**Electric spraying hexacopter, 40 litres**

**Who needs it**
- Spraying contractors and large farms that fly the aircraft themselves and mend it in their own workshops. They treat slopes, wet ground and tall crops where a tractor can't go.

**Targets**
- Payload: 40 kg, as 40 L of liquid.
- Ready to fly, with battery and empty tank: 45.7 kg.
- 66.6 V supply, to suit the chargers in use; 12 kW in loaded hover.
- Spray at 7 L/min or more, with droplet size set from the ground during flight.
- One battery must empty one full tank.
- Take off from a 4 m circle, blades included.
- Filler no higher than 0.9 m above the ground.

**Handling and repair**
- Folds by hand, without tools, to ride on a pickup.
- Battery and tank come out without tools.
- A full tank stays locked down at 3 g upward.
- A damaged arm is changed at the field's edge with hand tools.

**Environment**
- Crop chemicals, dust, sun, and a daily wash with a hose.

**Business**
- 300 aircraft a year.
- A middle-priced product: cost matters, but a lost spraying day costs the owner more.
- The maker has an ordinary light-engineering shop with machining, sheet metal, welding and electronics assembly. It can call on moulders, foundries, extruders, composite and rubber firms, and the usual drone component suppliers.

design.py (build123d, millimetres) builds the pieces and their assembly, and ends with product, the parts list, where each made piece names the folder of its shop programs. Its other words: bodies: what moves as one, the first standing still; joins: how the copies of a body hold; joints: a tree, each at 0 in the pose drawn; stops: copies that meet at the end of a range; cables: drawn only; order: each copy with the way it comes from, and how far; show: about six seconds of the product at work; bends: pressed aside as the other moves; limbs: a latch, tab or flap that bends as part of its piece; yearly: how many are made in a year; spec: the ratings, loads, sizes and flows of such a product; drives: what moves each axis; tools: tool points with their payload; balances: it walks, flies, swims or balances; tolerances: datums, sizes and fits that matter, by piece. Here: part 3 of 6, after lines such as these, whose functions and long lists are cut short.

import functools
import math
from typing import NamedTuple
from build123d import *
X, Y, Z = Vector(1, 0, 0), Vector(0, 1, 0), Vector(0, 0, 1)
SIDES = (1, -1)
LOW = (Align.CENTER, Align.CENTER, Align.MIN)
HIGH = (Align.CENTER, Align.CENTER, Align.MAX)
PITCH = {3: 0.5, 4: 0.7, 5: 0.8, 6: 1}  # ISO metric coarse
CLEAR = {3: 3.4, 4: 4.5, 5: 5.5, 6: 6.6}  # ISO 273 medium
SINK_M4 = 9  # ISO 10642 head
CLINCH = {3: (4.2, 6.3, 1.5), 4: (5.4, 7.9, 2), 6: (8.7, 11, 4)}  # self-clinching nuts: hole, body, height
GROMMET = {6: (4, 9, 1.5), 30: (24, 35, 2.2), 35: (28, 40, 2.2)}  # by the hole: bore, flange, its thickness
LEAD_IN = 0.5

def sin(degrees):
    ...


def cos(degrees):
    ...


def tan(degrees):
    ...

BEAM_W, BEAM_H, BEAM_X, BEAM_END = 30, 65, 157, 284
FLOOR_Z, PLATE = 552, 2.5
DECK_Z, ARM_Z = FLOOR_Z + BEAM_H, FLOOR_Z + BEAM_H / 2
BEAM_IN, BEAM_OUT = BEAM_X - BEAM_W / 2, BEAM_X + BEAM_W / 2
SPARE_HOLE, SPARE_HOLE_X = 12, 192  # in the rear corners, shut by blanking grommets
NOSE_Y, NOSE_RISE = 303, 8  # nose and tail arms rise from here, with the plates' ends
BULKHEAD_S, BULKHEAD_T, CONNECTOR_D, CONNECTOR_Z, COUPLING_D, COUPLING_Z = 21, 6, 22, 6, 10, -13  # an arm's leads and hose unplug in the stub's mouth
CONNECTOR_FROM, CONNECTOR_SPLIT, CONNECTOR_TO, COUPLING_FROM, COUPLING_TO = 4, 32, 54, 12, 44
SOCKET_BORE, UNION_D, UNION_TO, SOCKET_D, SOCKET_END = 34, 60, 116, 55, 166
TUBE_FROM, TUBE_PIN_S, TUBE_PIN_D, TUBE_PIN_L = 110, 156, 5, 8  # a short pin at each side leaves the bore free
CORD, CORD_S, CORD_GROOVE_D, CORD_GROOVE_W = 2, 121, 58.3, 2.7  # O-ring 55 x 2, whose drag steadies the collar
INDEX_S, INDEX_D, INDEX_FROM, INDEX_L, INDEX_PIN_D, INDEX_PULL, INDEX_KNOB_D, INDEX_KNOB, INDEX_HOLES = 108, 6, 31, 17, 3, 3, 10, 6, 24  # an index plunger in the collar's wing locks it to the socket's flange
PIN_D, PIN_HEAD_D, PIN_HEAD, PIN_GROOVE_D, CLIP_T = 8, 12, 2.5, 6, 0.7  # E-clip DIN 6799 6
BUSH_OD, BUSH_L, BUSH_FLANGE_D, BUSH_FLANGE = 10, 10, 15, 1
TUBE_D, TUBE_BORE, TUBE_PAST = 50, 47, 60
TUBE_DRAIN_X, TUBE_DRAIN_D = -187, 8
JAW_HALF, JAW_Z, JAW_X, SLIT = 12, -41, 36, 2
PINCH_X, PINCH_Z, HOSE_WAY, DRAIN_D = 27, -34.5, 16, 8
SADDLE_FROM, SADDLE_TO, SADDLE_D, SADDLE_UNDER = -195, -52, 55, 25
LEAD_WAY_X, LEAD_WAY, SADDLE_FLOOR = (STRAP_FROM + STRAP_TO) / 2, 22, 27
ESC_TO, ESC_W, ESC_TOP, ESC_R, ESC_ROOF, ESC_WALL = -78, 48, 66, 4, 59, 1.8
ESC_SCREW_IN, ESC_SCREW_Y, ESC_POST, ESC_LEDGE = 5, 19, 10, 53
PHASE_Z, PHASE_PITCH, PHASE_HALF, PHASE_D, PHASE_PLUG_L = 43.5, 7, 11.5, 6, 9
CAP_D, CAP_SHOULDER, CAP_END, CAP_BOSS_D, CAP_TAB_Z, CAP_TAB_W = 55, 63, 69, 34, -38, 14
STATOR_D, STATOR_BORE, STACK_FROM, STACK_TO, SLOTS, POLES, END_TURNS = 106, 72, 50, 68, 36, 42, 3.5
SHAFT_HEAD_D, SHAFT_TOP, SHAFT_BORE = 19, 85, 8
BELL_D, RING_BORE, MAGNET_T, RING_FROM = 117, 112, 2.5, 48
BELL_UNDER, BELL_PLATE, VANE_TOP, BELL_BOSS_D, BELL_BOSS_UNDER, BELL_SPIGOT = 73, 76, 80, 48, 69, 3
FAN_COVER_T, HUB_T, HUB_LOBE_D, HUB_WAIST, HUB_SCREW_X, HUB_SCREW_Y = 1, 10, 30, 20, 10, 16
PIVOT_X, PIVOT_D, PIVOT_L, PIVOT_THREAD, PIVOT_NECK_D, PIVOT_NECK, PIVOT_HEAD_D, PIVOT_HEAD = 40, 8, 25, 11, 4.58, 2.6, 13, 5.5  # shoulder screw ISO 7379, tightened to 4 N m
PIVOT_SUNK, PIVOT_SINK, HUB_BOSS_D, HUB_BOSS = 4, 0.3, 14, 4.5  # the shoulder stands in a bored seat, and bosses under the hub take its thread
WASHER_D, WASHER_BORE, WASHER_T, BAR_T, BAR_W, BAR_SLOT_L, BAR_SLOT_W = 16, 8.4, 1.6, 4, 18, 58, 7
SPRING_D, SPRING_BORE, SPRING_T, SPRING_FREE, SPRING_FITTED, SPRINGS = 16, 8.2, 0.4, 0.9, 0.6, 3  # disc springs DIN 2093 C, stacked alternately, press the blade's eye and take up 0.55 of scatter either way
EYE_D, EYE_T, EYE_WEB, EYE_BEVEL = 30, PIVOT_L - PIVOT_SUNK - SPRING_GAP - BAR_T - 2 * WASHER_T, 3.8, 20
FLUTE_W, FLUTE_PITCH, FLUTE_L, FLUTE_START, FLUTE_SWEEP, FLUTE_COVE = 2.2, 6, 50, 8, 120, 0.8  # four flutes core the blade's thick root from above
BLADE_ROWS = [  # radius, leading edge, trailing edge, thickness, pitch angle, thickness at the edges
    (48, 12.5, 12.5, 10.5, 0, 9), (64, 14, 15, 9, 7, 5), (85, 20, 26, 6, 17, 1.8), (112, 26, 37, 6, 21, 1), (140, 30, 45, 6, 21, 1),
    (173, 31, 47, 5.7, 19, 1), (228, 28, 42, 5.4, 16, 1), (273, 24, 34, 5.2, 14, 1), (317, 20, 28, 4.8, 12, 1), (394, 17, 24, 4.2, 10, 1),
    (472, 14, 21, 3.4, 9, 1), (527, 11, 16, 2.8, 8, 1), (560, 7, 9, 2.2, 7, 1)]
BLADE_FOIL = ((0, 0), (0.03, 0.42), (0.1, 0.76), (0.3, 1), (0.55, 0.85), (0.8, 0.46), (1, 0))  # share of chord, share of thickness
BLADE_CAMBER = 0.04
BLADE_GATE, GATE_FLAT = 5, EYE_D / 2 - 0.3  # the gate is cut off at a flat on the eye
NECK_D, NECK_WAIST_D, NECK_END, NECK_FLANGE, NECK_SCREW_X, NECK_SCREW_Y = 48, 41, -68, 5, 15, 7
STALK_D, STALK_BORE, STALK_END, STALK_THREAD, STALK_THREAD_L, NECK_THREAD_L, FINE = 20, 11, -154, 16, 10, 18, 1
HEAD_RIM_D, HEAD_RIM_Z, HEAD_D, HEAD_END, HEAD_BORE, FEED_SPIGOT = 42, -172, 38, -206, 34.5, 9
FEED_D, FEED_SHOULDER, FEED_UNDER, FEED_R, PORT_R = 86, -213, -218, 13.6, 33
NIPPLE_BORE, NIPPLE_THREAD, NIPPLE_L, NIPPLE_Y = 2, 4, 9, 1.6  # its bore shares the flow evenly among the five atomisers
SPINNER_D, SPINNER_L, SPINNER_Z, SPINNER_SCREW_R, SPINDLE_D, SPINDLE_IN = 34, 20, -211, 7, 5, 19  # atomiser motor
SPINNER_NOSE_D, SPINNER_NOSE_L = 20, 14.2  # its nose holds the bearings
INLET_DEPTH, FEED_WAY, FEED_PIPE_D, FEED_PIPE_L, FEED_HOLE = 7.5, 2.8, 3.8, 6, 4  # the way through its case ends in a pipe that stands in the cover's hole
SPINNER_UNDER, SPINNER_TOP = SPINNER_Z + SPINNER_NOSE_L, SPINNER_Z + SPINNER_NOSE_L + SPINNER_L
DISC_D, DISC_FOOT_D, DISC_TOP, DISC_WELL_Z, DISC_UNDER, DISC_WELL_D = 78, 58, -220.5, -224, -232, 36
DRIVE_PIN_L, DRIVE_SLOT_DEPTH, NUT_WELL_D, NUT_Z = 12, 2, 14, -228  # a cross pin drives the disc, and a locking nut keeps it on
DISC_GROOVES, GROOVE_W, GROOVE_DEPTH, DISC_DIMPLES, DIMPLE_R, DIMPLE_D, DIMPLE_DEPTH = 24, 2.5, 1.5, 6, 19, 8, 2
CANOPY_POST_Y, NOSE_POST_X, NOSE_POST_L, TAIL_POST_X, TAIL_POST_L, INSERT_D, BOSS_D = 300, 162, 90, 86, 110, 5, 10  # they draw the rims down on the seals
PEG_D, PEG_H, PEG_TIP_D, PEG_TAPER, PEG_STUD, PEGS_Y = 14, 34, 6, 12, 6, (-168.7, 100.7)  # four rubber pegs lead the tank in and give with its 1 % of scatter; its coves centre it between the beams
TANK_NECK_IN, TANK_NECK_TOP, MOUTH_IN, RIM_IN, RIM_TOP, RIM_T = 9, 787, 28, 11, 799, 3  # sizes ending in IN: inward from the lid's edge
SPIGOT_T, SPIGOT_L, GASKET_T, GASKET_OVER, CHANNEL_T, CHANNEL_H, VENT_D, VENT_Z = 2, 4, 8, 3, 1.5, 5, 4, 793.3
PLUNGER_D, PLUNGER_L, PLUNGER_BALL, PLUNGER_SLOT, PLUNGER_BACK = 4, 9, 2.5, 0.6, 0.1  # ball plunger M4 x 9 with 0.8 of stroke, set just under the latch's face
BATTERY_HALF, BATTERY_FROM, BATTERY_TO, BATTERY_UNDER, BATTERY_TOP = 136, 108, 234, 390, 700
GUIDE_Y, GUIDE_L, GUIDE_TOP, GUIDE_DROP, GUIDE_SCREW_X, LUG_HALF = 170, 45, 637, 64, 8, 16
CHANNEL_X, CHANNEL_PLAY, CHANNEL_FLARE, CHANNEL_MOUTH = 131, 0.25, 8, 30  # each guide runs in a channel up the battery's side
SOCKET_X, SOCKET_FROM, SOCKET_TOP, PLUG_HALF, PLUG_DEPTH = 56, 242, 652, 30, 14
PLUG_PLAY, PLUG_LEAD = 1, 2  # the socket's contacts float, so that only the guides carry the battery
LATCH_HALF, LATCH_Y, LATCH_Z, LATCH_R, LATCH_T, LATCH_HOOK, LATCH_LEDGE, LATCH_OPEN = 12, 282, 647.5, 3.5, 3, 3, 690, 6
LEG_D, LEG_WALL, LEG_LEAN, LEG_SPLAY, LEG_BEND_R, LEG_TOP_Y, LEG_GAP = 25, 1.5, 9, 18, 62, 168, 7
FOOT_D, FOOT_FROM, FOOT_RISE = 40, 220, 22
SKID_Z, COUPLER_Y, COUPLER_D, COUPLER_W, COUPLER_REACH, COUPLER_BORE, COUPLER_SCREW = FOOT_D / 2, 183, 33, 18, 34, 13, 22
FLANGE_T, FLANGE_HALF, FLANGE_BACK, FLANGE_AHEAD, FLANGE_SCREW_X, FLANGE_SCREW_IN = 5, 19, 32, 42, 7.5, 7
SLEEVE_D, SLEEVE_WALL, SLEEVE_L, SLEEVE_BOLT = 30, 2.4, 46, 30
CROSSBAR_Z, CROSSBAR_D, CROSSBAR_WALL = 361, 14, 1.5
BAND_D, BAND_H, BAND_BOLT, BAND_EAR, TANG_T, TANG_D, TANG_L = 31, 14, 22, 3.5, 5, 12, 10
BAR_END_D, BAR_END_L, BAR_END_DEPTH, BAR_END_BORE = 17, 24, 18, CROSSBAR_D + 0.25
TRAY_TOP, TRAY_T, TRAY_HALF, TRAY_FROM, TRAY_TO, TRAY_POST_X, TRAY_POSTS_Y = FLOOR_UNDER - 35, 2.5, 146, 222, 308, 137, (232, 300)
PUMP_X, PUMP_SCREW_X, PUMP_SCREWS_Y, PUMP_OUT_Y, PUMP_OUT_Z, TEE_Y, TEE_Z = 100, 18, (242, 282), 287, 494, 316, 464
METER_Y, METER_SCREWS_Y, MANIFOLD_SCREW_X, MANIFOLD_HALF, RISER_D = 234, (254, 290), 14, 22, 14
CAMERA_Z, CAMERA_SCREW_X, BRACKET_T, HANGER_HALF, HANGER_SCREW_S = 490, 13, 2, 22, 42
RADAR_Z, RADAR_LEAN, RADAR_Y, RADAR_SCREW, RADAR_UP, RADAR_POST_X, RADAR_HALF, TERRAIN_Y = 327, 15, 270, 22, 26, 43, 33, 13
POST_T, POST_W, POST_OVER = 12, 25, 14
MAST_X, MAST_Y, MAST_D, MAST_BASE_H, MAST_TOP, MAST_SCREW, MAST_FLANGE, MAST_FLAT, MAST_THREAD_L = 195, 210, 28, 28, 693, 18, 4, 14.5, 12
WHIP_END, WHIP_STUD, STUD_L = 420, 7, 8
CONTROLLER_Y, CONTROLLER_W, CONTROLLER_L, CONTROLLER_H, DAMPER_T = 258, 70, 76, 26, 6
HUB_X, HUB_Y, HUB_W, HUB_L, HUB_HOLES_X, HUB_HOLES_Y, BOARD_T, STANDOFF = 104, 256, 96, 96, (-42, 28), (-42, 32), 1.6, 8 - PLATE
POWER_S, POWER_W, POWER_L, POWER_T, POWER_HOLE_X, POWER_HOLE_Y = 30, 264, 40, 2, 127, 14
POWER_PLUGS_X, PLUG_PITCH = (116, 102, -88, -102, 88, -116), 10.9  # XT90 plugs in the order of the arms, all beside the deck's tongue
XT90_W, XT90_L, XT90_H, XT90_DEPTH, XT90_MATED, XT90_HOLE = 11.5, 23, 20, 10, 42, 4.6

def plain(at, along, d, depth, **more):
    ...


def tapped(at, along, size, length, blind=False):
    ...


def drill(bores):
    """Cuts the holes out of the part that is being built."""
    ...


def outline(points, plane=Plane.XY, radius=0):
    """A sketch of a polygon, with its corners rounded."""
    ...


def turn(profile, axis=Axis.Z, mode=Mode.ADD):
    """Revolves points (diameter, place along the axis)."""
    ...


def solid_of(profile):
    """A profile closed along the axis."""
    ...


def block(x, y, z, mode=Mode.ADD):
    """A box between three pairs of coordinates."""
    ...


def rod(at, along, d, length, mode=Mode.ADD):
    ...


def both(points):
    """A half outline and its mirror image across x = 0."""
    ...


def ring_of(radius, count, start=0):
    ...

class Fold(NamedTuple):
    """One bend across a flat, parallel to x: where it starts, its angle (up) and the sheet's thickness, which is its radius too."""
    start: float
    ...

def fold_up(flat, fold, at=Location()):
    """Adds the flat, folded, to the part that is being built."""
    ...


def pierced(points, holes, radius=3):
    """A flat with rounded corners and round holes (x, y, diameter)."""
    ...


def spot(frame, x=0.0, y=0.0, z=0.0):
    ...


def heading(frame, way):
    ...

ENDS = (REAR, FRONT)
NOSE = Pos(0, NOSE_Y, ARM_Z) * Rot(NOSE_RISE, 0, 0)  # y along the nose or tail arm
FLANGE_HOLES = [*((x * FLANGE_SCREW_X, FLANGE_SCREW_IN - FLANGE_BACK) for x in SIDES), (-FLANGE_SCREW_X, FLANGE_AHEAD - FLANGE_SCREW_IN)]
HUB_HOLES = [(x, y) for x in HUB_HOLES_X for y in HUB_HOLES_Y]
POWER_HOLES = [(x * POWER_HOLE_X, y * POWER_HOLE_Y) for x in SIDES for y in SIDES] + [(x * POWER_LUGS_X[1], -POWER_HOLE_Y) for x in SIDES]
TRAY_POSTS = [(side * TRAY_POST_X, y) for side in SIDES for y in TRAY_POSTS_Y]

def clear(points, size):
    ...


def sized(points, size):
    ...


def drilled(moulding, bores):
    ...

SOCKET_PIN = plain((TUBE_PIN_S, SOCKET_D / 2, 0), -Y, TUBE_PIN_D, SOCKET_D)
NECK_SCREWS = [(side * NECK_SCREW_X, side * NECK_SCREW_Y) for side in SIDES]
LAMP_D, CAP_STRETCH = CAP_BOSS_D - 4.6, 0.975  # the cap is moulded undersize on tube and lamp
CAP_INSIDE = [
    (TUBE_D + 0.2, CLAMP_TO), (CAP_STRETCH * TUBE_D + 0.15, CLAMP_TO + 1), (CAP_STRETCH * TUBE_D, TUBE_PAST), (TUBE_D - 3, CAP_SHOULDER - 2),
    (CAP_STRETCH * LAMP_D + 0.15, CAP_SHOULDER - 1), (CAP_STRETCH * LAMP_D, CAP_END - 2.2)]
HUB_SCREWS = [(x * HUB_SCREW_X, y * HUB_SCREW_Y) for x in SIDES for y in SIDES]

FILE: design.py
def fan_cover_flat():
    with BuildSketch() as flat:
        Circle(BELL_D / 2)
        Circle(SHAFT_HEAD_D / 2 + 0.2, mode=Mode.SUBTRACT)
        with Locations(HUB_SCREWS):
            Circle(CLEAR[4] / 2, mode=Mode.SUBTRACT)
        with Locations((PIVOT_X, 0), (-PIVOT_X, 0)):
            Circle(HUB_BOSS_D / 2 + 0.25, mode=Mode.SUBTRACT)
    return flat.sketch


def make_fan_cover():
    with BuildPart() as part:
        extrude(fan_cover_flat(), FAN_COVER_T)
    return part.part


HUB_PILOT, HUB_BORES = plain((0, 0, HUB_T), -Z, SHAFT_HEAD_D, HUB_T), [plain((x, y, HUB_T), -Z, CLEAR[4], HUB_T) for x, y in HUB_SCREWS]
PIVOT_BORES = [tapped((side * PIVOT_X, 0, HUB_T), -Z, 6, HUB_T + HUB_BOSS) for side in SIDES]


def hub_flat():
    with BuildSketch() as flat:
        Circle(BELL_BOSS_D / 2 + 1)
        Rectangle(2 * PIVOT_X, HUB_WAIST)
        with Locations((PIVOT_X, 0), (-PIVOT_X, 0)):
            Circle(HUB_LOBE_D / 2)
        fillet([v for v in flat.vertices() if abs(v.Y) > 1], 4)
    return flat.sketch


def make_blade_hub():
    """A blade's 3.3 kN pass from the pivot's shoulder into its seat here and into the bar above, half each; the thread's neck takes none of it."""
    with BuildPart() as part:
        extrude(hub_flat(), HUB_T)
        for side in SIDES:
            rod(X * side * PIVOT_X, -Z, HUB_BOSS_D, HUB_BOSS)
        drill([HUB_PILOT, *HUB_BORES, *PIVOT_BORES, *(plain(b.at, -Z, PIVOT_D, PIVOT_SUNK, sink=PIVOT_D + 2 * PIVOT_SINK) for b in PIVOT_BORES)])
    return part.part


BAR_BORES = [plain((side * PIVOT_X, 0, BAR_T), -Z, PIVOT_D, BAR_T) for side in SIDES]


def bar_flat():
    with BuildSketch() as flat:
        SlotCenterToCenter(2 * PIVOT_X, BAR_W)
        SlotOverall(BAR_SLOT_L, BAR_SLOT_W, mode=Mode.SUBTRACT)
    return flat.sketch


def make_blade_bar():
    with BuildPart() as part:
        extrude(bar_flat(), BAR_T)
        drill(BAR_BORES)
    return part.part


def camber_line(row, hand):
    """Points along a blade section's middle, from its leading edge, each with half the thickness there."""
    radius, lead, trail, thick, angle, land = row
    chord, points = lead + trail, []
    for share, full in BLADE_FOIL:
        y = lead - share * chord
        arch = 4 * BLADE_CAMBER * chord * share * (1 - share) * (angle > 0)
        points.append((Vector(radius - PIVOT_X, hand * y, y * tan(angle) + arch), (land + (thick - land) * full) / 2))
    return points


def foil_curve(points):
    return Edge.make_spline(points, parameters=[math.sqrt(share) for share, _ in BLADE_FOIL])


def blade_flutes():
    """They run along the pull and sweep out of the root's top; its underside, which thrust stretches, stays whole."""
    floor = Plane.XY.offset(EYE_WEB - EYE_T / 2)
    with BuildPart() as flutes:
        with BuildSketch(floor):
            with Locations((FLUTE_L / 2, 0)):  # the outer two meet round the washer's seat
                SlotCenterToCenter(FLUTE_L, 3 * FLUTE_PITCH + FLUTE_W)
                SlotCenterToCenter(FLUTE_L, 3 * FLUTE_PITCH - FLUTE_W, mode=Mode.SUBTRACT)
            with Locations(*(((FLUTE_START + FLUTE_L) / 2, side * FLUTE_PITCH / 2) for side in SIDES)):
                SlotCenterToCenter(FLUTE_L - FLUTE_START, FLUTE_W)
        extrude(amount=2 * EYE_T, taper=-1)
        with Locations(floor.offset(FLUTE_SWEEP)):
            Cylinder(FLUTE_SWEEP, EYE_D, rotation=(90, 0, 0), mode=Mode.INTERSECT)
        fillet(flutes.faces().filter_by(lambda face: face.normal_at().Z < -0.5).edges(), FLUTE_COVE)
    return flutes.part


def blade(hand):
    """Origin at the pivot, x toward the tip."""
    sections = []
    for row in BLADE_ROWS:
        top, under = ([p + Z * side * half for p, half in camber_line(row, hand)] for side in SIDES)
        sections.append(Face(Wire([foil_curve(top), Edge.make_line(top[-1], under[-1]), foil_curve(under), Edge.make_line(under[0], top[0])])))
    with BuildPart() as eye:
        with BuildSketch():
            Circle(EYE_D / 2)
            with Locations((-GATE_FLAT, 0)):
                Rectangle(EYE_D, EYE_D, align=(Align.MAX, Align.CENTER), mode=Mode.SUBTRACT)
        extrude(amount=EYE_T / 2, taper=1)
        mirror(about=Plane.XY)
        split(bisect_by=Plane((WASHER_D / 2, 0, -EYE_T / 2), z_dir=(-sin(EYE_BEVEL), 0, cos(EYE_BEVEL))))  # from the washer's seat the underside slopes into the root's
    with BuildPart() as part:
        loft(sections)
        add(eye.part)
        add(blade_flutes(), mode=Mode.SUBTRACT)
        Cylinder(PIVOT_D / 2 + 0.1, EYE_T, mode=Mode.SUBTRACT)
    return part.part


def make_blade_ccw():
    return blade(1)


def make_blade_cw():
    return blade(-1)


# ---------------------------------------------------------------- Atomiser
NECK_BORES = [plain((x, y, NECK_END), Z, CLEAR[4], JAW_Z - NECK_END) for x, y in NECK_SCREWS]
NECK_OUTSIDE = [(NECK_D - 1, NECK_END), (NECK_D, NECK_END + 0.5), (NECK_D, NECK_END + NECK_FLANGE), (NECK_WAIST_D, NECK_END + NECK_FLANGE), (NECK_WAIST_D, JAW_Z - 2 * NECK_FLANGE),
                (NECK_D, JAW_Z - 2 * NECK_FLANGE), (NECK_D, JAW_Z)]
SPOUT_D, SPOUT_TOP, STALK_CORE, NECK_TAPPED = HOSE_WAY - 0.4, 3 - TUBE_D / 2, STALK_THREAD - FINE, NECK_END + NECK_THREAD_L + 2
NECK_SPOUT = [(SPOUT_D, JAW_Z), (SPOUT_D, SPOUT_TOP - LEAD_IN), (SPOUT_D - 2 * LEAD_IN, SPOUT_TOP)]
NECK_INSIDE = [(STALK_THREAD, NECK_END), (STALK_THREAD, NECK_TAPPED), (STALK_CORE, NECK_TAPPED), (STALK_CORE, NECK_TAPPED + 3), (STALK_BORE, NECK_TAPPED + 3), (STALK_BORE, SPOUT_TOP)]
SPOUT_KEY = plain((0, -SPOUT_D / 2, PINCH_Z), Y, CLEAR[5], 3.5)


def make_atomiser_neck():
    """Its spout reaches into the tube: it keys the pod there, and guards the hose from the carbon's edge."""
    with BuildPart() as part:
        turn(NECK_OUTSIDE + NECK_SPOUT + NECK_INSIDE[::-1])
        drill([*NECK_BORES, SPOUT_KEY])
    return part.part


def stalk_end(shoulder, length):
    """From a shoulder outward: relief, thread, chamfer."""
    relief, tip, way = STALK_THREAD - 1.5 * FINE, shoulder + length, math.copysign(1, length)
    return [(STALK_D, shoulder), (relief, shoulder), (relief, shoulder + way * 2), (STALK_THREAD, shoulder + way * 2), (STALK_THREAD, tip - way * 0.8), (STALK_THREAD - 1.6, tip)]


STALK_ENDS = ((STALK_END, -STALK_THREAD_L), (NECK_END, NECK_THREAD_L))
STALK_OUTSIDE = stalk_end(*STALK_ENDS[0])[::-1] + stalk_end(*STALK_ENDS[1])


def make_atomiser_stalk():
    with BuildPart() as part:
        turn(STALK_OUTSIDE + [(STALK_BORE, STALK_OUTSIDE[-1][1]), (STALK_BORE, STALK_OUTSIDE[0][1])])
    return part.part


HEAD_OUTSIDE = [(HEAD_D, HEAD_END), (HEAD_D, HEAD_RIM_Z - 2), (HEAD_RIM_D, HEAD_RIM_Z - 2), (HEAD_RIM_D, HEAD_RIM_Z), (STALK_D, STALK_END)]
HEAD_ROOM = [(HEAD_BORE, HEAD_END), (HEAD_BORE, HEAD_RIM_Z - 4), (STALK_CORE + 4, STALK_END - STALK_THREAD_L - 2), (STALK_CORE, STALK_END - STALK_THREAD_L - 2)]
HEAD_BORES = [plain((0, side * HEAD_D / 2, HEAD_END + FEED_SPIGOT / 2), -Y * side, CLEAR[3], 3) for side in SIDES]


def make_atomiser_housing():
    with BuildPart() as part:
        turn(solid_of(HEAD_OUTSIDE))
        turn(solid_of(HEAD_ROOM), mode=Mode.SUBTRACT)
        rod(Z * STALK_END, -Z, STALK_THREAD, STALK_THREAD_L + 2, Mode.SUBTRACT)
        drill(HEAD_BORES)
    return part.part


FEED_TOP, FEED_SPIGOT_D = HEAD_END + FEED_SPIGOT, HEAD_BORE - 0.1
FEED_OUTSIDE = [(FEED_D - 2, FEED_UNDER), (FEED_D, FEED_UNDER + 1), (FEED_D, FEED_SHOULDER), (FEED_D - 7, HEAD_END - 2), (HEAD_D + 4, HEAD_END - 2), (HEAD_D, HEAD_END),
                (FEED_SPIGOT_D, HEAD_END), (FEED_SPIGOT_D, FEED_TOP - LEAD_IN), (FEED_SPIGOT_D - 2 * LEAD_IN, FEED_TOP)]
FEED_INSIDE = [(SPINDLE_D + 1, FEED_UNDER), (SPINDLE_D + 1, SPINNER_Z), (SPINNER_NOSE_D + 0.25, SPINNER_Z), (SPINNER_NOSE_D + 0.25, FEED_TOP)]
SPINNER_SCREWS = [(0, side * SPINNER_SCREW_R) for side in SIDES]
FEED_BORES = [plain((-FEED_R, 0, FEED_TOP), -Z, FEED_HOLE, FEED_TOP - FEED_UNDER), tapped((PORT_R, 0, HEAD_END - 2), -Z, 6, HEAD_END - 2 - FEED_UNDER),
              *(plain((x, y, FEED_UNDER), Z, CLEAR[3], SPINNER_Z - FEED_UNDER) for x, y in SPINNER_SCREWS),
              *(tapped(b.at + b.along * (HEAD_D - FEED_SPIGOT_D) / 2, b.along, 3, (FEED_SPIGOT_D - SPINNER_NOSE_D) / 2) for b in HEAD_BORES)]


def make_feed_cover():
    """It carries the disc's motor, and leads the liquid from the motor's pipe on to the disc. It slides straight into the housing with hose and lead on, and two screws hold it."""
    with BuildPart() as part:
        turn(FEED_OUTSIDE + FEED_INSIDE[::-1])
        drill(FEED_BORES)
    return part.part


DISC_OUTSIDE = [(DISC_FOOT_D, DISC_UNDER), (DISC_D, DISC_WELL_Z - 1), (DISC_D, DISC_TOP)]
DISC_BORE = plain((0, 0, DISC_WELL_Z), -Z, SPINDLE_D + 0.05, DISC_WELL_Z - DISC_UNDER)
DRIVE_PIN_Z, SPINDLE_END = DISC_WELL_Z - DRIVE_SLOT_DEPTH + GROOVE_W / 2, NUT_Z - 6.5
DIMPLES = [plain((x, y, DISC_UNDER), Z, DIMPLE_D, DIMPLE_DEPTH, blind=True) for x, y in ring_of(DIMPLE_R, DISC_DIMPLES)]


def make_atomiser_disc():
    """Liquid drops into the well, runs out along the grooves and leaves the rim as droplets."""
    with BuildPart() as part:
        turn(solid_of(DISC_OUTSIDE))
        rod(Z * DISC_TOP, -Z, DISC_WELL_D, DISC_TOP - DISC_WELL_Z, Mode.SUBTRACT)
        with BuildSketch(Plane.XY.offset(DISC_TOP)):
            with PolarLocations((DISC_D + DISC_WELL_D) / 4, DISC_GROOVES):
                Rectangle((DISC_D - DISC_WELL_D) / 2 + 2, GROOVE_W)
        extrude(amount=-GROOVE_DEPTH, mode=Mode.SUBTRACT)
        with BuildSketch(Plane.XY.offset(DISC_WELL_Z)):
            SlotCenterToCenter(DRIVE_PIN_L, GROOVE_W)
        extrude(amount=-DRIVE_SLOT_DEPTH, mode=Mode.SUBTRACT)
        rod(Z * DISC_UNDER, Z, NUT_WELL_D, NUT_Z - DISC_UNDER, Mode.SUBTRACT)
        drill([DISC_BORE, *DIMPLES])
    return part.part


# ---------------------------------------------------------------- Landing gear
LEG_TOP_Z = FLOOR_Z - FLANGE_T
SKID_X = BEAM_X + (LEG_TOP_Z - SKID_Z) * tan(LEG_LEAN)
LEG_HEIGHT = (LEG_TOP_Z - SKID_Z) / cos(LEG_LEAN)  # a leg is drawn upright in the y-z plane, with the skid on the y axis
LEG_UP = Vector(0, -sin(LEG_SPLAY), cos(LEG_SPLAY))
LEG_TOP = Vector(0, LEG_TOP_Y, LEG_HEIGHT)
LEG_KNEE = Vector(0, LEG_TOP_Y + LEG_HEIGHT * tan(LEG_SPLAY), 0)
LEG_TANGENT = LEG_BEND_R * tan((90 + LEG_SPLAY) / 2)
LEG_FROM, SKID_HALF, FOOT_END = COUPLER_Y + COUPLER_W / 2, COUPLER_Y - COUPLER_W / 2, LEG_KNEE + LEG_UP * (LEG_TANGENT + FOOT_RISE)
GEAR_SIDES = [Pos(side * SKID_X, 0, SKID_Z) * Rot(0, -side * LEG_LEAN, 0) for side in SIDES]
LEGS = [side * end for side in GEAR_SIDES for end in ENDS]
SLEEVE = Plane(LEG_TOP, x_dir=X, z_dir=LEG_UP).location  # z up the leg, from the flange's face
LEG_BORES = [plain(LEG_TOP - LEG_UP * SLEEVE_BOLT + X * LEG_D / 2, -X, CLEAR[5], LEG_D), plain((0, COUPLER_Y + COUPLER_SCREW, LEG_D / 2), -Z, CLEAR[4], 3)]
SKID_BORES = [plain((0, end * (COUPLER_Y - COUPLER_SCREW), LEG_D / 2), -Z, CLEAR[4], 3) for end in SIDES]
SLEEVE_BORE = plain((SLEEVE_D / 2, 0, -SLEEVE_BOLT), -X, CLEAR[5], SLEEVE_D)


def along_leg(start, end, outer, inner):
    """A tube on the leg's centre line, from y = start round the bend to the point end."""
    with BuildPart() as part:
        with BuildLine() as path:
            FilletPolyline((0, start, 0), LEG_KNEE, end, radius=LEG_BEND_R)
        with BuildSketch(Plane((0, start, 0), z_dir=Y)):
            Circle(outer / 2)
            if inner:
                Circle(inner / 2, mode=Mode.SUBTRACT)
        sweep(path=path.line)
    return part.part


def make_leg():
    with BuildPart() as part:
        add(along_leg(LEG_FROM, LEG_TOP - LEG_UP * LEG_GAP, LEG_D, LEG_D - 2 * LEG_WALL))
        drill(LEG_BORES)
    return part.part


def make_foot():
    """Rubber, moulded on to the leg's bend."""
    return along_leg(FOOT_FROM, FOOT_END, FOOT_D, LEG_D)


def make_skid():
    with BuildPart() as part:
        rod(-Y * SKID_HALF, Y, LEG_D, 2 * SKID_HALF)
        rod(-Y * SKID_HALF, Y, LEG_D - 2 * LEG_WALL, 2 * SKID_HALF, Mode.SUBTRACT)
        drill(SKID_BORES)
    return part.part


COUPLER_SPIGOT_D = LEG_D - 2 * LEG_WALL - 0.2
COUPLER_HALF = [(COUPLER_D, COUPLER_W / 2 - 1.5), (COUPLER_D - 3, COUPLER_W / 2), (COUPLER_SPIGOT_D, COUPLER_W / 2), (COUPLER_SPIGOT_D, COUPLER_REACH - 1), (COUPLER_SPIGOT_D - 2, COUPLER_REACH)]
COUPLER_OUTSIDE = [(d, -s) for d, s in reversed(COUPLER_HALF)] + COUPLER_HALF
COUPLER_BORES = [tapped((end * COUPLER_SCREW, 0, COUPLER_SPIGOT_D / 2), -Z, 4, 6) for end in SIDES]


def make_skid_coupler():
    with BuildPart() as part:
        turn(COUPLER_OUTSIDE + [(COUPLER_BORE, COUPLER_REACH), (COUPLER_BORE, -COUPLER_REACH)], Axis.X)
        drill(COUPLER_BORES)
    return part.part


def sleeve_face(hand):
    """The flange's normal, as a leg sleeve sees it."""
    return heading((Rot(0, -hand * LEG_LEAN, 0) * SLEEVE).inverse(), Z)


def leg_sleeve(hand):
    with BuildPart() as part:
        rod(-Z * SLEEVE_L, Z, SLEEVE_D, 2 * SLEEVE_L)
        rod(-Z * SLEEVE_L, Z, SLEEVE_D - 2 * SLEEVE_WALL, 2 * SLEEVE_L, Mode.SUBTRACT)
        split(bisect_by=Plane((0, 0, 0), z_dir=sleeve_face(hand)), keep=Keep.BOTTOM)
        drill([SLEEVE_BORE])
    return part.part


def make_left_sleeve():
    return leg_sleeve(1)


def make_right_sleeve():
    return leg_sleeve(-1)


def leg_flange_flat():
    return pierced(both([(FLANGE_HALF, -FLANGE_BACK), (FLANGE_HALF, FLANGE_AHEAD)]), clear(FLANGE_HOLES, 5) + [(0, 0, 8)], 6)


def make_leg_flange():
    with BuildPart() as part:
        extrude(leg_flange_flat(), FLANGE_T, dir=Z)
    return part.part


def band_place(leg):
    """A leg band's frame: z up the leg, x toward the other side."""
    up, top = heading(leg, LEG_UP), spot(leg, *LEG_TOP)
    across = X * -math.copysign(1, top.X)
    across = (across - up * across.dot(up)).normalized()
    centre = top + up * (CROSSBAR_Z - BAND_BOLT * across.Z - top.Z) / up.Z
    return Plane(centre, x_dir=across, z_dir=up).location


BANDS = [band_place(leg) for leg in LEGS]
CROSSBAR_X, CROSSBAR_Y, _ = spot(BANDS[0], BAND_BOLT)
BAND_OUT = TANG_T / 2 + 0.35 + BAND_EAR  # the band grips the leg before its ears meet the tang
BAND_BORE = plain((BAND_BOLT, BAND_OUT, 0), -Y, CLEAR[4], 2 * BAND_OUT)
BAR_ENDS = [Plane(spot(b, BAND_BOLT), x_dir=X * -math.copysign(1, b.position.X), z_dir=heading(b, Y)).location for b in BANDS]
CROSSBAR_HALF = CROSSBAR_X - TANG_L - BAR_END_L + BAR_END_DEPTH


def band_section():
    with BuildSketch() as section:
        Circle(BAND_D / 2)
        Rectangle(BAND_BOLT + 6, 2 * BAND_OUT, align=(Align.MIN, Align.CENTER))
        fillet([v for v in section.vertices() if abs(v.Y) > 1], 1)
        Circle(LEG_D / 2 - 0.5, mode=Mode.SUBTRACT)
        Rectangle(2 * BAND_BOLT, 2 * (BAND_OUT - BAND_EAR), align=(Align.MIN, Align.CENTER), mode=Mode.SUBTRACT)
    return section.sketch


def band_moulding():
    """Drafted outside; its bore grips the leg, and is straight."""
    with BuildPart() as part:
        extrude(band_section(), BAND_H / 2, taper=0.5)
        mirror(about=Plane.XY)
        Cylinder(LEG_D / 2 + 0.03, BAND_H, mode=Mode.SUBTRACT)
    return part.part


def make_leg_band():
    return drilled(band_moulding(), [BAND_BORE])


BAR_END_OUTSIDE = [(TANG_D - 4, -TANG_D / 2), (TANG_D, 2 - TANG_D / 2), (TANG_D, TANG_L - 2), (BAR_END_D, TANG_L + 2), (BAR_END_D, TANG_L + BAR_END_L)]
TANG_BORE = plain((0, 0, TANG_T / 2), -Z, CLEAR[4], TANG_T)


def make_bar_end():
    with BuildPart() as part:
        turn(solid_of(BAR_END_OUTSIDE), Axis.X)
        rod(X * (TANG_L + BAR_END_L), -X, BAR_END_BORE, BAR_END_DEPTH, Mode.SUBTRACT)
        for side in SIDES:
            block((-TANG_D, TANG_L - 2), (-TANG_D, TANG_D), (side * TANG_T / 2, side * TANG_D), Mode.SUBTRACT)
        drill([TANG_BORE])
    return part.part


def make_crossbar():
    with BuildPart() as part:
        rod(-X * CROSSBAR_HALF, X, CROSSBAR_D, 2 * CROSSBAR_HALF)
        rod(-X * CROSSBAR_HALF, X, CROSSBAR_D - 2 * CROSSBAR_WALL, 2 * CROSSBAR_HALF, Mode.SUBTRACT)
    return part.part


# ---------------------------------------------------------------- Brackets and boards
PUMP_SCREWS = [(x * PUMP_SCREW_X, y) for x in SIDES for y in PUMP_SCREWS_Y]
METER_SCREWS = [(0, y) for y in METER_SCREWS_Y]


def tray_flat():
    pumps = [(side * PUMP_X + x, y) for side in SIDES for x, y in PUMP_SCREWS]
    windows = [(side * PUMP_X / 2, (TRAY_FROM + TRAY_TO) / 2, 40) for side in SIDES]
    return pierced(both([(TRAY_HALF, TRAY_FROM), (TRAY_HALF, TRAY_TO)]), clear(TRAY_POSTS + pumps + METER_SCREWS, 4) + windows + [(0, METER_Y, RISER_D)], 8)


def make_pump_tray():
    with BuildPart() as part:
        extrude(tray_flat(), TRAY_T, dir=Z)
    return part.part


# The camera hanger's flat starts under the floor, runs toward the tank and folds down.
HANGER_FOLD = Fold(14, 90 - NOSE_RISE, BRACKET_T)
HANGER = NOSE * Pos(0, HANGER_SCREW_S, -BEAM_H / 2 - PLATE) * Rot(180, 0, 0)
HANGER_WEB = HANGER * HANGER_FOLD.flange
CAMERA_DOWN = HANGER_FOLD.end + spot(HANGER_WEB, 0, HANGER_FOLD.end).Z - CAMERA_Z
CAMERA = HANGER_WEB * Pos(0, CAMERA_DOWN, BRACKET_T)  # z is the line of sight
CAMERA_SCREWS = [(side * CAMERA_SCREW_X, 0) for side in SIDES]


def hanger_flat():
    return pierced(both([(HANGER_HALF, -8), (HANGER_HALF, CAMERA_DOWN + 9)]), clear(CAMERA_SCREWS + [(x, CAMERA_DOWN) for x, _ in CAMERA_SCREWS], 4), 5)


def make_camera_hanger():
    with BuildPart() as part:
        fold_up(hanger_flat(), HANGER_FOLD)
    return part.part


RADAR_FOLD = Fold(RADAR_Y - CROSSBAR_Y, 90 + RADAR_LEAN, BRACKET_T)
RADAR_BASE = Pos(0, CROSSBAR_Y, RADAR_Z)
RADAR_SCREWS = [(side * RADAR_SCREW, 0) for side in SIDES]
OBSTACLE_RADAR = RADAR_BASE * RADAR_FOLD.flange * Pos(0, RADAR_FOLD.end + RADAR_UP) * Rot(0, 180, 0)  # z is the line of sight
TERRAIN_RADAR = RADAR_BASE * Pos(0, TERRAIN_Y) * Rot(0, 180, 0)


def radar_flat():
    wide = RADAR_POST_X + POST_T / 2 + 1
    half = [(wide, -POST_W / 2 - 2), (wide, POST_W / 2 + 2), (RADAR_HALF, POST_W + 4), (RADAR_HALF, RADAR_FOLD.end + RADAR_UP + 12)]
    holes = [(x, y) for x, _ in RADAR_SCREWS for y in (TERRAIN_Y, RADAR_FOLD.end + RADAR_UP)] + [(side * RADAR_POST_X, 0) for side in SIDES]
    return pierced(both(half), clear(holes, 4), 4)


def make_radar_bracket():
    with BuildPart() as part:
        fold_up(radar_flat(), RADAR_FOLD)
    return part.part


POST_FOOT = RADAR_Z + BRACKET_T - CROSSBAR_Z
POST_BORES = [plain((POST_T / 2, 0, 0), -X, CROSSBAR_D + 0.25, POST_T), tapped((0, 0, POST_OVER), -Z, 5, POST_OVER - 5), tapped((0, 0, POST_FOOT), Z, 4, 10, blind=True)]


def make_radar_post():
    with BuildPart() as part:
        block((-POST_T / 2, POST_T / 2), (-POST_W / 2, POST_W / 2), (POST_FOOT, POST_OVER))
        drill(POST_BORES)
    return part.part


MAST_OUTSIDE = [(2 * MAST_SCREW + 8, 0), (2 * MAST_SCREW + 8, MAST_FLANGE), (MAST_D, MAST_FLANGE), (MAST_D, MAST_BASE_H - 2), (MAST_D - 3, MAST_BASE_H)]
MAST_BORES = [plain((0, side * MAST_SCREW, MAST_FLANGE), -Z, CLEAR[3], MAST_FLANGE) for side in SIDES]


def make_mast_base():
    with BuildPart() as part:
        turn(MAST_OUTSIDE + [(STALK_THREAD, MAST_BASE_H), (STALK_THREAD, MAST_BASE_H - MAST_THREAD_L), (STALK_CORE, MAST_BASE_H - MAST_THREAD_L), (STALK_CORE, 0)])
        block((-MAST_FLAT, MAST_FLAT), (-40, 40), (0, MAST_BASE_H), Mode.INTERSECT)
        drill(MAST_BORES)
    return part.part


def damper_flat():
    return outline(both([(CONTROLLER_W / 2, -CONTROLLER_L / 2), (CONTROLLER_W / 2, CONTROLLER_L / 2)]), radius=6)


def make_damper_pad():
    with BuildPart() as part:
        extrude(damper_flat(), DAMPER_T, dir=Z)
    return part.part


def board(width, length, thickness, holes):
    with BuildPart() as part:
        extrude(pierced(both([(width / 2, -length / 2), (width / 2, length / 2)]), sized(holes, 3.2)), thickness, dir=Z)
    return part.part


def make_hub_board():
    return board(HUB_W, HUB_L, BOARD_T, HUB_HOLES)


def make_power_board():
    pins = [plain((x, y * PLUG_PITCH / 2, POWER_T), -Z, XT90_HOLE, POWER_T) for x in POWER_PLUGS_X for y in SIDES]
    return drilled(board(POWER_W, POWER_L, POWER_T, POWER_HOLES), pins)


# ---------------------------------------------------------------- Standard parts
def hex_socket(top, across, depth):
    extrude(Plane.XY.offset(top) * Face(Wire.make_polygon([(x, y, 0) for x, y in ring_of(across / 2 / cos(30), 6)])), -depth, mode=Mode.SUBTRACT)


def shank(size, length):
    return [(size - 1.2 * PITCH[size], -length), (size, 0.6 * PITCH[size] - length)]


def cap_screw(size, length):
    """ISO 4762."""
    with BuildPart() as part:
        turn(solid_of([*shank(size, length), (size, 0), (1.5 * size + 1, 0), (1.5 * size + 1, size)]))
        hex_socket(size, {3: 2.5, 4: 3, 5: 4}[size], size / 2)
    return part.part


def button_screw(size, length):
    """ISO 7380."""
    with BuildPart() as part:
        turn(solid_of([*shank(size, length), (size, 0), (1.9 * size, 0), (1.9 * size, 0.08 * size), (1.5 * size, 0.35 * size), (0.8 * size, 0.55 * size)]))
        hex_socket(0.55 * size, size / 2 + 0.5, 0.3 * size)
    return part.part


def sunk_screw(length):
    """ISO 10642, M4."""
    with BuildPart() as part:
        turn(solid_of([*shank(4, length), (4, (4 - SINK_M4) / 2), (SINK_M4, 0)]))
        hex_socket(0, 2.5, 1.8)
    return part.part

def make_set_screw():
    """ISO 4026, M5 x 6."""
    with BuildPart() as part:
        turn(solid_of([*shank(5, 6), (5, 0)]))
        hex_socket(0, 2.5, 2)
    return part.part


def lock_nut(size):
    """ISO 10511."""
    across, height = {4: (7, 5), 5: (8, 6.2)}[size]
    with BuildPart() as part:
        with BuildSketch():
            RegularPolygon(across / 2, 6, major_radius=False)
        extrude(amount=0.65 * height)
        Cylinder(0.47 * across, height, align=LOW)
        Cylinder(size / 2, height, align=LOW, mode=Mode.SUBTRACT)
    return part.part


def clinch_nut(size):
    hole, body, height = CLINCH[size]
    with BuildPart() as part:
        turn([(size, -0.9), (hole, -0.9), (hole, 0), (body, 0), (body, height), (size, height)])
    return part.part


def grommet(hole, panel):
    """The panel lies below z = 0."""
    bore, flange, t = GROMMET[hole]
    upper = [(bore, t - 0.4), (bore + 0.8, t), (flange - 1.6, t), (flange, t - 0.8), (flange, 0), (hole, 0)]
    with BuildPart() as part:
        turn(upper + [(d, -panel - z) for d, z in reversed(upper)])
    return part.part


def standoff(size, length):
    """Male-female."""
    with BuildPart() as part:
        with BuildSketch():
            RegularPolygon(0.75 * size + 0.5, 6, major_radius=False)
        extrude(amount=length)
        Cylinder(size / 2, STUD_L, align=HIGH)
        rod(Z * length, -Z, size, STUD_L, Mode.SUBTRACT)
    return part.part


def ring(outer, inner, height):
    with BuildPart() as part:
        Cylinder(outer / 2, height, align=LOW)
        if inner:
            Cylinder(inner / 2, height, align=LOW, mode=Mode.SUBTRACT)
    return part.part


def pin(d, bore, length):
    """Flush with z = 0."""
    with BuildPart() as part:
        turn([(bore, 0), (d, 0), (d, LEAD_IN - length), (d - 2 * LEAD_IN, -length), (bore, -length)])
    return part.part


def make_canopy_insert():
    with BuildPart() as part:
        turn([(4, 0), (INSERT_D, 0), (INSERT_D, -STUD_L), (4, -STUD_L)])
    return part.part


def make_tank_vent():
    """Its flange bears on z = 0."""
    with BuildPart() as part:
        turn([(2.5, 1), (6, 1), (6, 0), (VENT_D + 0.2, 0), (VENT_D + 0.2, -RIM_T - 0.5), (VENT_D + 1, -RIM_T - 0.5), (2.4, -9), (1.6, -9), (2.5, -RIM_T - 1)])
    return part.part


def make_hinge_bush():
    with BuildPart() as part:
        turn([(PIN_D + 0.04, BUSH_FLANGE), (BUSH_FLANGE_D, BUSH_FLANGE), (BUSH_FLANGE_D, 0), (BUSH_OD, 0), (BUSH_OD, BUSH_FLANGE - BUSH_L), (PIN_D + 0.04, BUSH_FLANGE - BUSH_L)])
    return part.part


def make_collar_ring():
    with BuildPart() as part:
        Torus((SOCKET_D + CORD) / 2, CORD / 2)
    return part.part


def make_collar_pin():
    """The index plunger's pin and knob; the plunger's inner end lies on z = 0."""
    with BuildPart() as part:
        turn(solid_of([(INDEX_PIN_D - 0.6, -INDEX_PULL), (INDEX_PIN_D, 0.3 - INDEX_PULL), (INDEX_PIN_D, INDEX_L), (INDEX_KNOB_D, INDEX_L), (INDEX_KNOB_D, INDEX_L + INDEX_KNOB)]))
    return part.part


def make_hinge_clip():
    with BuildPart() as part:
        add(ring(PIN_HEAD_D, PIN_GROOVE_D, CLIP_T))
        block((0, PIN_HEAD_D), (-2.65, 2.65), (0, CLIP_T), Mode.SUBTRACT)
    return part.part


EXTERNAL_CIRCLIP_T = 1  # ring thickness
EXTERNAL_CIRCLIP_LUG = 3.6  # height of the lugs, across the ring
EXTERNAL_CIRCLIP_B = 2.2  # ring's width opposite the gap
EXTERNAL_CIRCLIP_HOLE = 1.7  # plier holes
EXTERNAL_CIRCLIP_WIDE = 3.4  # width of a lug, along the ring
EXTERNAL_CIRCLIP_GROOVE = 14.3  # groove diameter
EXTERNAL_CIRCLIP_GAP = 3.3  # gap between the lugs, fitted


def make_external_circlip_ring():
    inner = EXTERNAL_CIRCLIP_GROOVE / 2  # it sits on the groove's floor
    across = EXTERNAL_CIRCLIP_GAP / 2 + EXTERNAL_CIRCLIP_WIDE / 2  # from the middle to a plier hole
    with BuildPart() as ring:
        with BuildSketch() as flat:
            with Locations((0, 0.2 * EXTERNAL_CIRCLIP_B)):
                Circle(inner + 0.8 * EXTERNAL_CIRCLIP_B)  # off centre: the ring thins towards its lugs
            with Locations((-across, -0.6 * inner), (across, -0.6 * inner)):
                Rectangle(EXTERNAL_CIRCLIP_WIDE, inner + EXTERNAL_CIRCLIP_LUG, align=(Align.CENTER, Align.MAX))
            Circle(inner + EXTERNAL_CIRCLIP_LUG, mode=Mode.INTERSECT)
            Circle(inner, mode=Mode.SUBTRACT)
            Rectangle(EXTERNAL_CIRCLIP_GAP, inner + 2 * EXTERNAL_CIRCLIP_LUG, align=(Align.CENTER, Align.MAX), mode=Mode.SUBTRACT)
            fillet(flat.vertices(), 0.15 * EXTERNAL_CIRCLIP_B)
            down = math.sqrt((inner + EXTERNAL_CIRCLIP_LUG - EXTERNAL_CIRCLIP_HOLE) ** 2 - across**2)
            with Locations((-across, -down), (across, -down)):
                Circle(EXTERNAL_CIRCLIP_HOLE / 2, mode=Mode.SUBTRACT)  # for the pliers
        extrude(amount=EXTERNAL_CIRCLIP_T)
    return ring.part


def make_disc_spring():
    """As fitted: its outer edge stands on z = 0."""
    with BuildPart() as part:
        turn([(SPRING_D, 0), (SPRING_D, SPRING_T), (SPRING_BORE, SPRING_FITTED), (SPRING_BORE, SPRING_FITTED - SPRING_T)])
    return part.part


def make_pivot_screw():
    """ISO 7379; its shoulder seats on z = 0."""
    top, shoulder = PIVOT_L + PIVOT_HEAD, PIVOT_D - 0.03  # f9
    with BuildPart() as part:
        turn(solid_of([*shank(6, PIVOT_THREAD), (6, -PIVOT_NECK), (PIVOT_NECK_D, -PIVOT_NECK), (PIVOT_NECK_D, 0), (shoulder, 0), (shoulder, PIVOT_L),
                       (PIVOT_HEAD_D, PIVOT_L), (PIVOT_HEAD_D, top - LEAD_IN), (PIVOT_HEAD_D - 2 * LEAD_IN, top)]))
        hex_socket(top, 4, 3.3)
    return part.part


# ---------------------------------------------------------------- Units that are bought
def arm_tube(reach, rolls):
    """Carbon-epoxy, supplied cut, chamfered and drilled; x as in the arm's frame."""
    with BuildPart() as part:
        end, tip = reach + TUBE_PAST, TUBE_D - 2 * LEAD_IN
        turn([(TUBE_BORE, TUBE_FROM), (tip, TUBE_FROM), (TUBE_D, TUBE_FROM + LEAD_IN), (TUBE_D, end - LEAD_IN), (tip, end), (TUBE_BORE, end)], Axis.X)
        pins = [plain(spot(Rot(roll, 0, 0), *SOCKET_PIN.at), heading(Rot(roll, 0, 0), -Y), TUBE_PIN_D, SOCKET_D) for roll in rolls]
        drill([*pins, plain((reach + LEAD_WAY_X, 0, 0), Z, LEAD_WAY, TUBE_D), plain((reach, 0, 0), -Z, HOSE_WAY, TUBE_D), plain((reach + TUBE_DRAIN_X, -TUBE_D, 0), Y, TUBE_DRAIN_D, 2 * TUBE_D)])
    return part.part


def make_stator():
    """A laminated core with one coil on each tooth."""
    yoke, shoe = STATOR_BORE / 2 + 3.5, STATOR_D / 2 - 1.5
    with BuildPart() as part:
        with BuildSketch(Plane.XY.offset(STACK_FROM)):
            Circle(STATOR_D / 2)
            with PolarLocations(shoe, SLOTS, 180 / SLOTS):
                Rectangle(6, 1.8, mode=Mode.SUBTRACT)
            Circle(STATOR_BORE / 2, mode=Mode.SUBTRACT)
        extrude(amount=STACK_TO - STACK_FROM)
        with BuildSketch(Plane.XY.offset(STACK_FROM - END_TURNS)):
            with PolarLocations((yoke + shoe) / 2 - 0.5, SLOTS):
                Rectangle(shoe - yoke - 1, 6.2)
        extrude(amount=STACK_TO - STACK_FROM + 2 * END_TURNS)
    return part.part


def make_magnet_ring():
    with BuildPart() as part:
        with BuildSketch(Plane.XY.offset(RING_FROM)):
            Circle(BELL_D / 2)
            Circle(RING_BORE / 2, mode=Mode.SUBTRACT)
        extrude(amount=BELL_UNDER - RING_FROM)
        with BuildSketch(Plane.XY.offset(STACK_FROM - 1)):
            with PolarLocations(RING_BORE / 2 - MAGNET_T, POLES):
                Rectangle(MAGNET_T + 0.5, 6.6, align=(Align.MIN, Align.CENTER))
        extrude(amount=STACK_TO - STACK_FROM + 2)
    return part.part


ESC_BOARD_Z, ESC_BOARD_FROM, ESC_BOARD_TO = 42, SADDLE_FROM + ESC_POST + 3, ESC_TO - ESC_POST - 3


def make_speed_controller():
    """A board with its capacitors, and two rows of transistors under a heat spreader that lies on the cover's roof."""
    with BuildPart() as part:
        block((ESC_BOARD_FROM, ESC_BOARD_TO), (-18, 18), (ESC_BOARD_Z, ESC_BOARD_Z + 4))
        with BuildSketch(Plane.XY.offset(ESC_BOARD_Z + 4)):
            with Locations((ESC_BOARD_FROM + 31, 0)):
                with GridLocations(10, 20, 6, 2):
                    Rectangle(8, 10)
        extrude(amount=3)
        block((ESC_BOARD_FROM + 1, ESC_BOARD_FROM + 61), (-17, 17), (ESC_BOARD_Z + 7, ESC_ROOF))
        for y in (-11, 0, 11):
            rod((ESC_BOARD_TO - 27, y, ESC_BOARD_Z + 8.5), X, 10, 22)
        block((ESC_BOARD_TO - 2, ESC_TO), (0.3 - PHASE_HALF, PHASE_HALF - 0.3), (PHASE_Z - 3.8, PHASE_Z + 3.8))  # the motor's socket
        drill(plain((ESC_TO, y * PHASE_PITCH, PHASE_Z), -X, PHASE_D, PHASE_PLUG_L) for y in (-1, 0, 1))
    return part.part


def make_phase_plug():
    with BuildPart() as part:
        block((ESC_TO, ESC_TO + PHASE_PLUG_L), (0.7 - PHASE_HALF, PHASE_HALF - 0.7), (PHASE_Z - 3.8, PHASE_Z + 3.8))
        for y in (-1, 0, 1):
            rod((ESC_TO, y * PHASE_PITCH, PHASE_Z), -X, PHASE_D, PHASE_PLUG_L - 1)
    return part.part


def open_bush(hole):
    """It lines a hole that leads pass; its flange bears on z = 0."""
    with BuildPart() as part:
        turn([(hole - 2, 1.5), (hole + 3, 1.5), (hole + 3, 0), (hole, 0), (hole, -7), (hole - 1, -8), (hole - 2, -8), (hole - 3, -7), (hole - 3, 0.5)])
    return part.part


CONNECTOR_NOSE_D, CONNECTOR_NOSE = CONNECTOR_D - 4, 10


def make_arm_socket():
    """Its flange and the tapered catch behind it lie on the bulkhead's faces."""
    behind, ahead, flange = BULKHEAD_S, BULKHEAD_S + BULKHEAD_T, CONNECTOR_D + 3
    with BuildPart() as part:
        turn(solid_of([(CONNECTOR_D - 3, CONNECTOR_FROM), (CONNECTOR_D, behind - 3), (CONNECTOR_D + 1.5, behind), (CONNECTOR_D, behind), (CONNECTOR_D, ahead),
                       (flange, ahead), (flange, ahead + 2), (CONNECTOR_D, ahead + 2), (CONNECTOR_D, CONNECTOR_SPLIT)]), Axis.X)
        rod(X * CONNECTOR_SPLIT, -X, CONNECTOR_NOSE_D, CONNECTOR_NOSE, Mode.SUBTRACT)
    return part.part


def make_arm_plug():
    with BuildPart() as part:
        turn(solid_of([(CONNECTOR_NOSE_D, CONNECTOR_SPLIT - CONNECTOR_NOSE + 1), (CONNECTOR_NOSE_D, CONNECTOR_SPLIT), (CONNECTOR_D, CONNECTOR_SPLIT),
                       (CONNECTOR_D, CONNECTOR_TO - 4), (CONNECTOR_D - 3, CONNECTOR_TO)]), Axis.X)
    return part.part


def make_motor_socket():
    with BuildPart() as part:
        Box(XT90_W, XT90_L, XT90_H, align=LOW)
        with Locations((0, 0, XT90_H)):
            Box(XT90_W - 2, XT90_L - 2, XT90_DEPTH, align=HIGH, mode=Mode.SUBTRACT)
        for y in SIDES:
            rod(Y * y * PLUG_PITCH / 2, -Z, XT90_HOLE - 0.2, POWER_T + 1)
    return part.part


def make_motor_plug():
    with BuildPart() as part:
        with Locations((0, 0, XT90_H)):
            Box(XT90_W - 2, XT90_L - 2, XT90_DEPTH - 0.5, align=HIGH)
            Box(XT90_W, XT90_L, XT90_MATED - XT90_H, align=LOW)
    return part.part


def make_tank_peg():
    with BuildPart() as part:
        turn(solid_of([(4, -PEG_STUD), (4, 0), (PEG_D, 0), (PEG_D, PEG_H - PEG_TAPER), (PEG_TIP_D, PEG_H)]))
    return part.part


def make_latch_plunger():
    """Its nose lies on z = 0."""
    with BuildPart() as part:
        Cylinder(PLUNGER_D / 2, PLUNGER_L, align=LOW)
        chamfer(part.edges().filter_by(GeomType.CIRCLE), 0.3)
        Cylinder(PLUNGER_BALL / 2 + 0.05, 0.6 * PLUNGER_L, align=LOW, mode=Mode.SUBTRACT)
        with Locations((0, 0, PLUNGER_L)):
            Box(PLUNGER_D, PLUNGER_SLOT, PLUNGER_SLOT, align=HIGH, mode=Mode.SUBTRACT)
    return part.part


def make_latch_ball():
    with BuildPart() as part:
        Sphere(PLUNGER_BALL / 2)
    return part.part


def make_blanking_grommet():
    with BuildPart() as part:
        turn(solid_of([(SPARE_HOLE - 1, -PLATE - 1.5), (SPARE_HOLE + 1.5, -PLATE), (SPARE_HOLE, -PLATE), (SPARE_HOLE, 0), (SPARE_HOLE + 3, 0), (SPARE_HOLE + 2, 1.2)]))
    return part.part


def make_arm_lamp():
    with BuildPart() as part:
        turn(solid_of([(LAMP_D - 2, CAP_END - 8), (LAMP_D, CAP_END - 7), (LAMP_D, CAP_INSIDE[-1][1])]), Axis.X)
    return part.part


def make_disc_motor():
    """The liquid passes through its case and cools it."""
    inlet, outlet = Vector(0, NIPPLE_Y, SPINNER_TOP), Vector(-FEED_R, 0, SPINNER_UNDER - FEED_PIPE_L)
    start, end = (Vector(p.X, p.Y, SPINNER_TOP - INLET_DEPTH + FEED_WAY / 2 + LEAD_IN) for p in (inlet, outlet))
    with BuildPart() as part:
        turn(solid_of([(SPINNER_NOSE_D, SPINNER_Z), (SPINNER_NOSE_D, SPINNER_UNDER), (SPINNER_D, SPINNER_UNDER), (SPINNER_D, SPINNER_TOP - LEAD_IN), (SPINNER_D - 2 * LEAD_IN, SPINNER_TOP)]))
        rod(outlet, Z, FEED_PIPE_D, FEED_PIPE_L)
        rod(Z * SPINNER_Z, Z, SPINDLE_D + 0.06, SPINDLE_IN, Mode.SUBTRACT)
        drill([*(tapped((x, y, SPINNER_Z), Z, 3, 6) for x, y in SPINNER_SCREWS), tapped(inlet, -Z, 4, INLET_DEPTH),
               plain(start, (end - start).normalized(), FEED_WAY - 0.2, (end - start).length), plain(outlet, Z, FEED_WAY, end.Z + FEED_WAY / 2 - outlet.Z)])
    return part.part


def make_disc_spindle():
    with BuildPart() as part:
        turn(solid_of([(4, SPINDLE_END), (4, NUT_Z), (SPINDLE_D, NUT_Z), (SPINDLE_D, SPINNER_Z + SPINDLE_IN - 0.1)]))
        rod((-SPINDLE_D, 0, DRIVE_PIN_Z), X, GROOVE_W, 2 * SPINDLE_D, Mode.SUBTRACT)
    return part.part


def make_hose_nipple():
    with BuildPart() as part:
        turn([(NIPPLE_BORE, -NIPPLE_THREAD), *shank(4, NIPPLE_THREAD), (4, 2), (4, NIPPLE_L - 4), (4.8, NIPPLE_L - 4), (3.6, NIPPLE_L), (NIPPLE_BORE, NIPPLE_L)])
        with BuildSketch():
            RegularPolygon(2.75, 6, major_radius=False, rotation=30)
            Circle(NIPPLE_BORE / 2, mode=Mode.SUBTRACT)
        extrude(amount=2)
    return part.part


def make_rinse_plug():
    with BuildPart() as part:
        turn(solid_of([(6, -7), (6, 0), (11, 0), (11, 7), (8, 10)]))
        hex_socket(10, 4, 3)
    return part.part


def make_battery():
    """A ribbed case with a handle, a channel and a lug at each side, and a plug head that reaches over the rear deck."""
    middle, length, cap = (BATTERY_FROM + BATTERY_TO) / 2, BATTERY_TO - BATTERY_FROM, GUIDE_TOP + 22
    with BuildPart() as part:
        for grow, low, high in ((-2, BATTERY_UNDER, cap), (0, BATTERY_UNDER, BATTERY_UNDER + 12), (0, DECK_Z - 30, cap), (-3, cap, BATTERY_TOP)):
            with BuildSketch(Plane((0, middle, low))):
                RectangleRounded(2 * BATTERY_HALF + 2 * grow, length + 2 * grow, 9 + grow)
            extrude(amount=high - low)
        for side in SIDES:
            block((side * 130, side * (BEAM_IN + 1)), (GUIDE_Y - LUG_HALF, GUIDE_Y + LUG_HALF), (GUIDE_TOP, GUIDE_TOP + 14))
            for y in (-38, 38):
                block((side * 130, side * BATTERY_HALF), (middle + y - 4, middle + y + 4), (BATTERY_UNDER, cap))
        half = GUIDE_L / 2 + CHANNEL_PLAY
        channel = both([(half + CHANNEL_FLARE, BATTERY_UNDER), (half, BATTERY_UNDER + CHANNEL_MOUTH), (half, GUIDE_TOP)])
        for side in SIDES:
            extrude(outline([(GUIDE_Y + y, z) for y, z in channel], Plane.YZ.offset(side * CHANNEL_X)), 20, dir=X * side, mode=Mode.SUBTRACT)
        for x, y in [(x * 124, middle + y * 53) for x in SIDES for y in SIDES] + [(x * 38, y) for x in SIDES for y in (BATTERY_FROM + 19, BATTERY_TO - 9)]:  # the cap's screws
            rod((x, y, BATTERY_TOP), -Z, 8, 3, Mode.SUBTRACT)
            rod((x, y, BATTERY_TOP - 3), Z, 5.5, 2)
        block((-112, 112), (middle - 27, middle + 27), (BATTERY_TOP - 24, BATTERY_TOP), Mode.SUBTRACT)
        extrude(outline(both([(72, middle - 13), (118, middle - 25), (118, middle + 25), (72, middle + 13)]), Plane.XY.offset(BATTERY_TOP - 5)), 11, dir=Z)
        for x in range(-96, 97, 12):
            for y in (middle - 57, middle + 31):
                if abs(x) > 40 or y > middle:
                    block((x - 2, x + 2), (y, y + 26), (BATTERY_TOP - 2, BATTERY_TOP), Mode.SUBTRACT)
        block((-30, 30), (BATTERY_FROM + 7, BATTERY_FROM + 31), (BATTERY_TOP - 1, BATTERY_TOP), Mode.SUBTRACT)
        rod((-112, BATTERY_FROM + 18, BATTERY_TOP), Z, 15, 1.5)
        extrude(outline(both([(SOCKET_X, BATTERY_TO - 6), (SOCKET_X, 264), (38, BEAM_END)]), Plane.XY.offset(SOCKET_TOP + 0.5)), BATTERY_TOP - SOCKET_TOP - 4, dir=Z)
        block((-26, 26), (262, BEAM_END), (LATCH_LEDGE, BATTERY_TOP), Mode.SUBTRACT)  # the socket's latch hooks over this ledge
        with BuildSketch(Plane((0, PLUG_Y, SOCKET_TOP + 0.5))):
            Rectangle(2 * (PLUG_HALF - PLUG_PLAY), PLUG_W - 2 * PLUG_PLAY)
        plug = extrude(amount=-PLUG_DEPTH)
        chamfer(plug.edges().group_by(Axis.Z)[0], PLUG_LEAD)
    return part.part
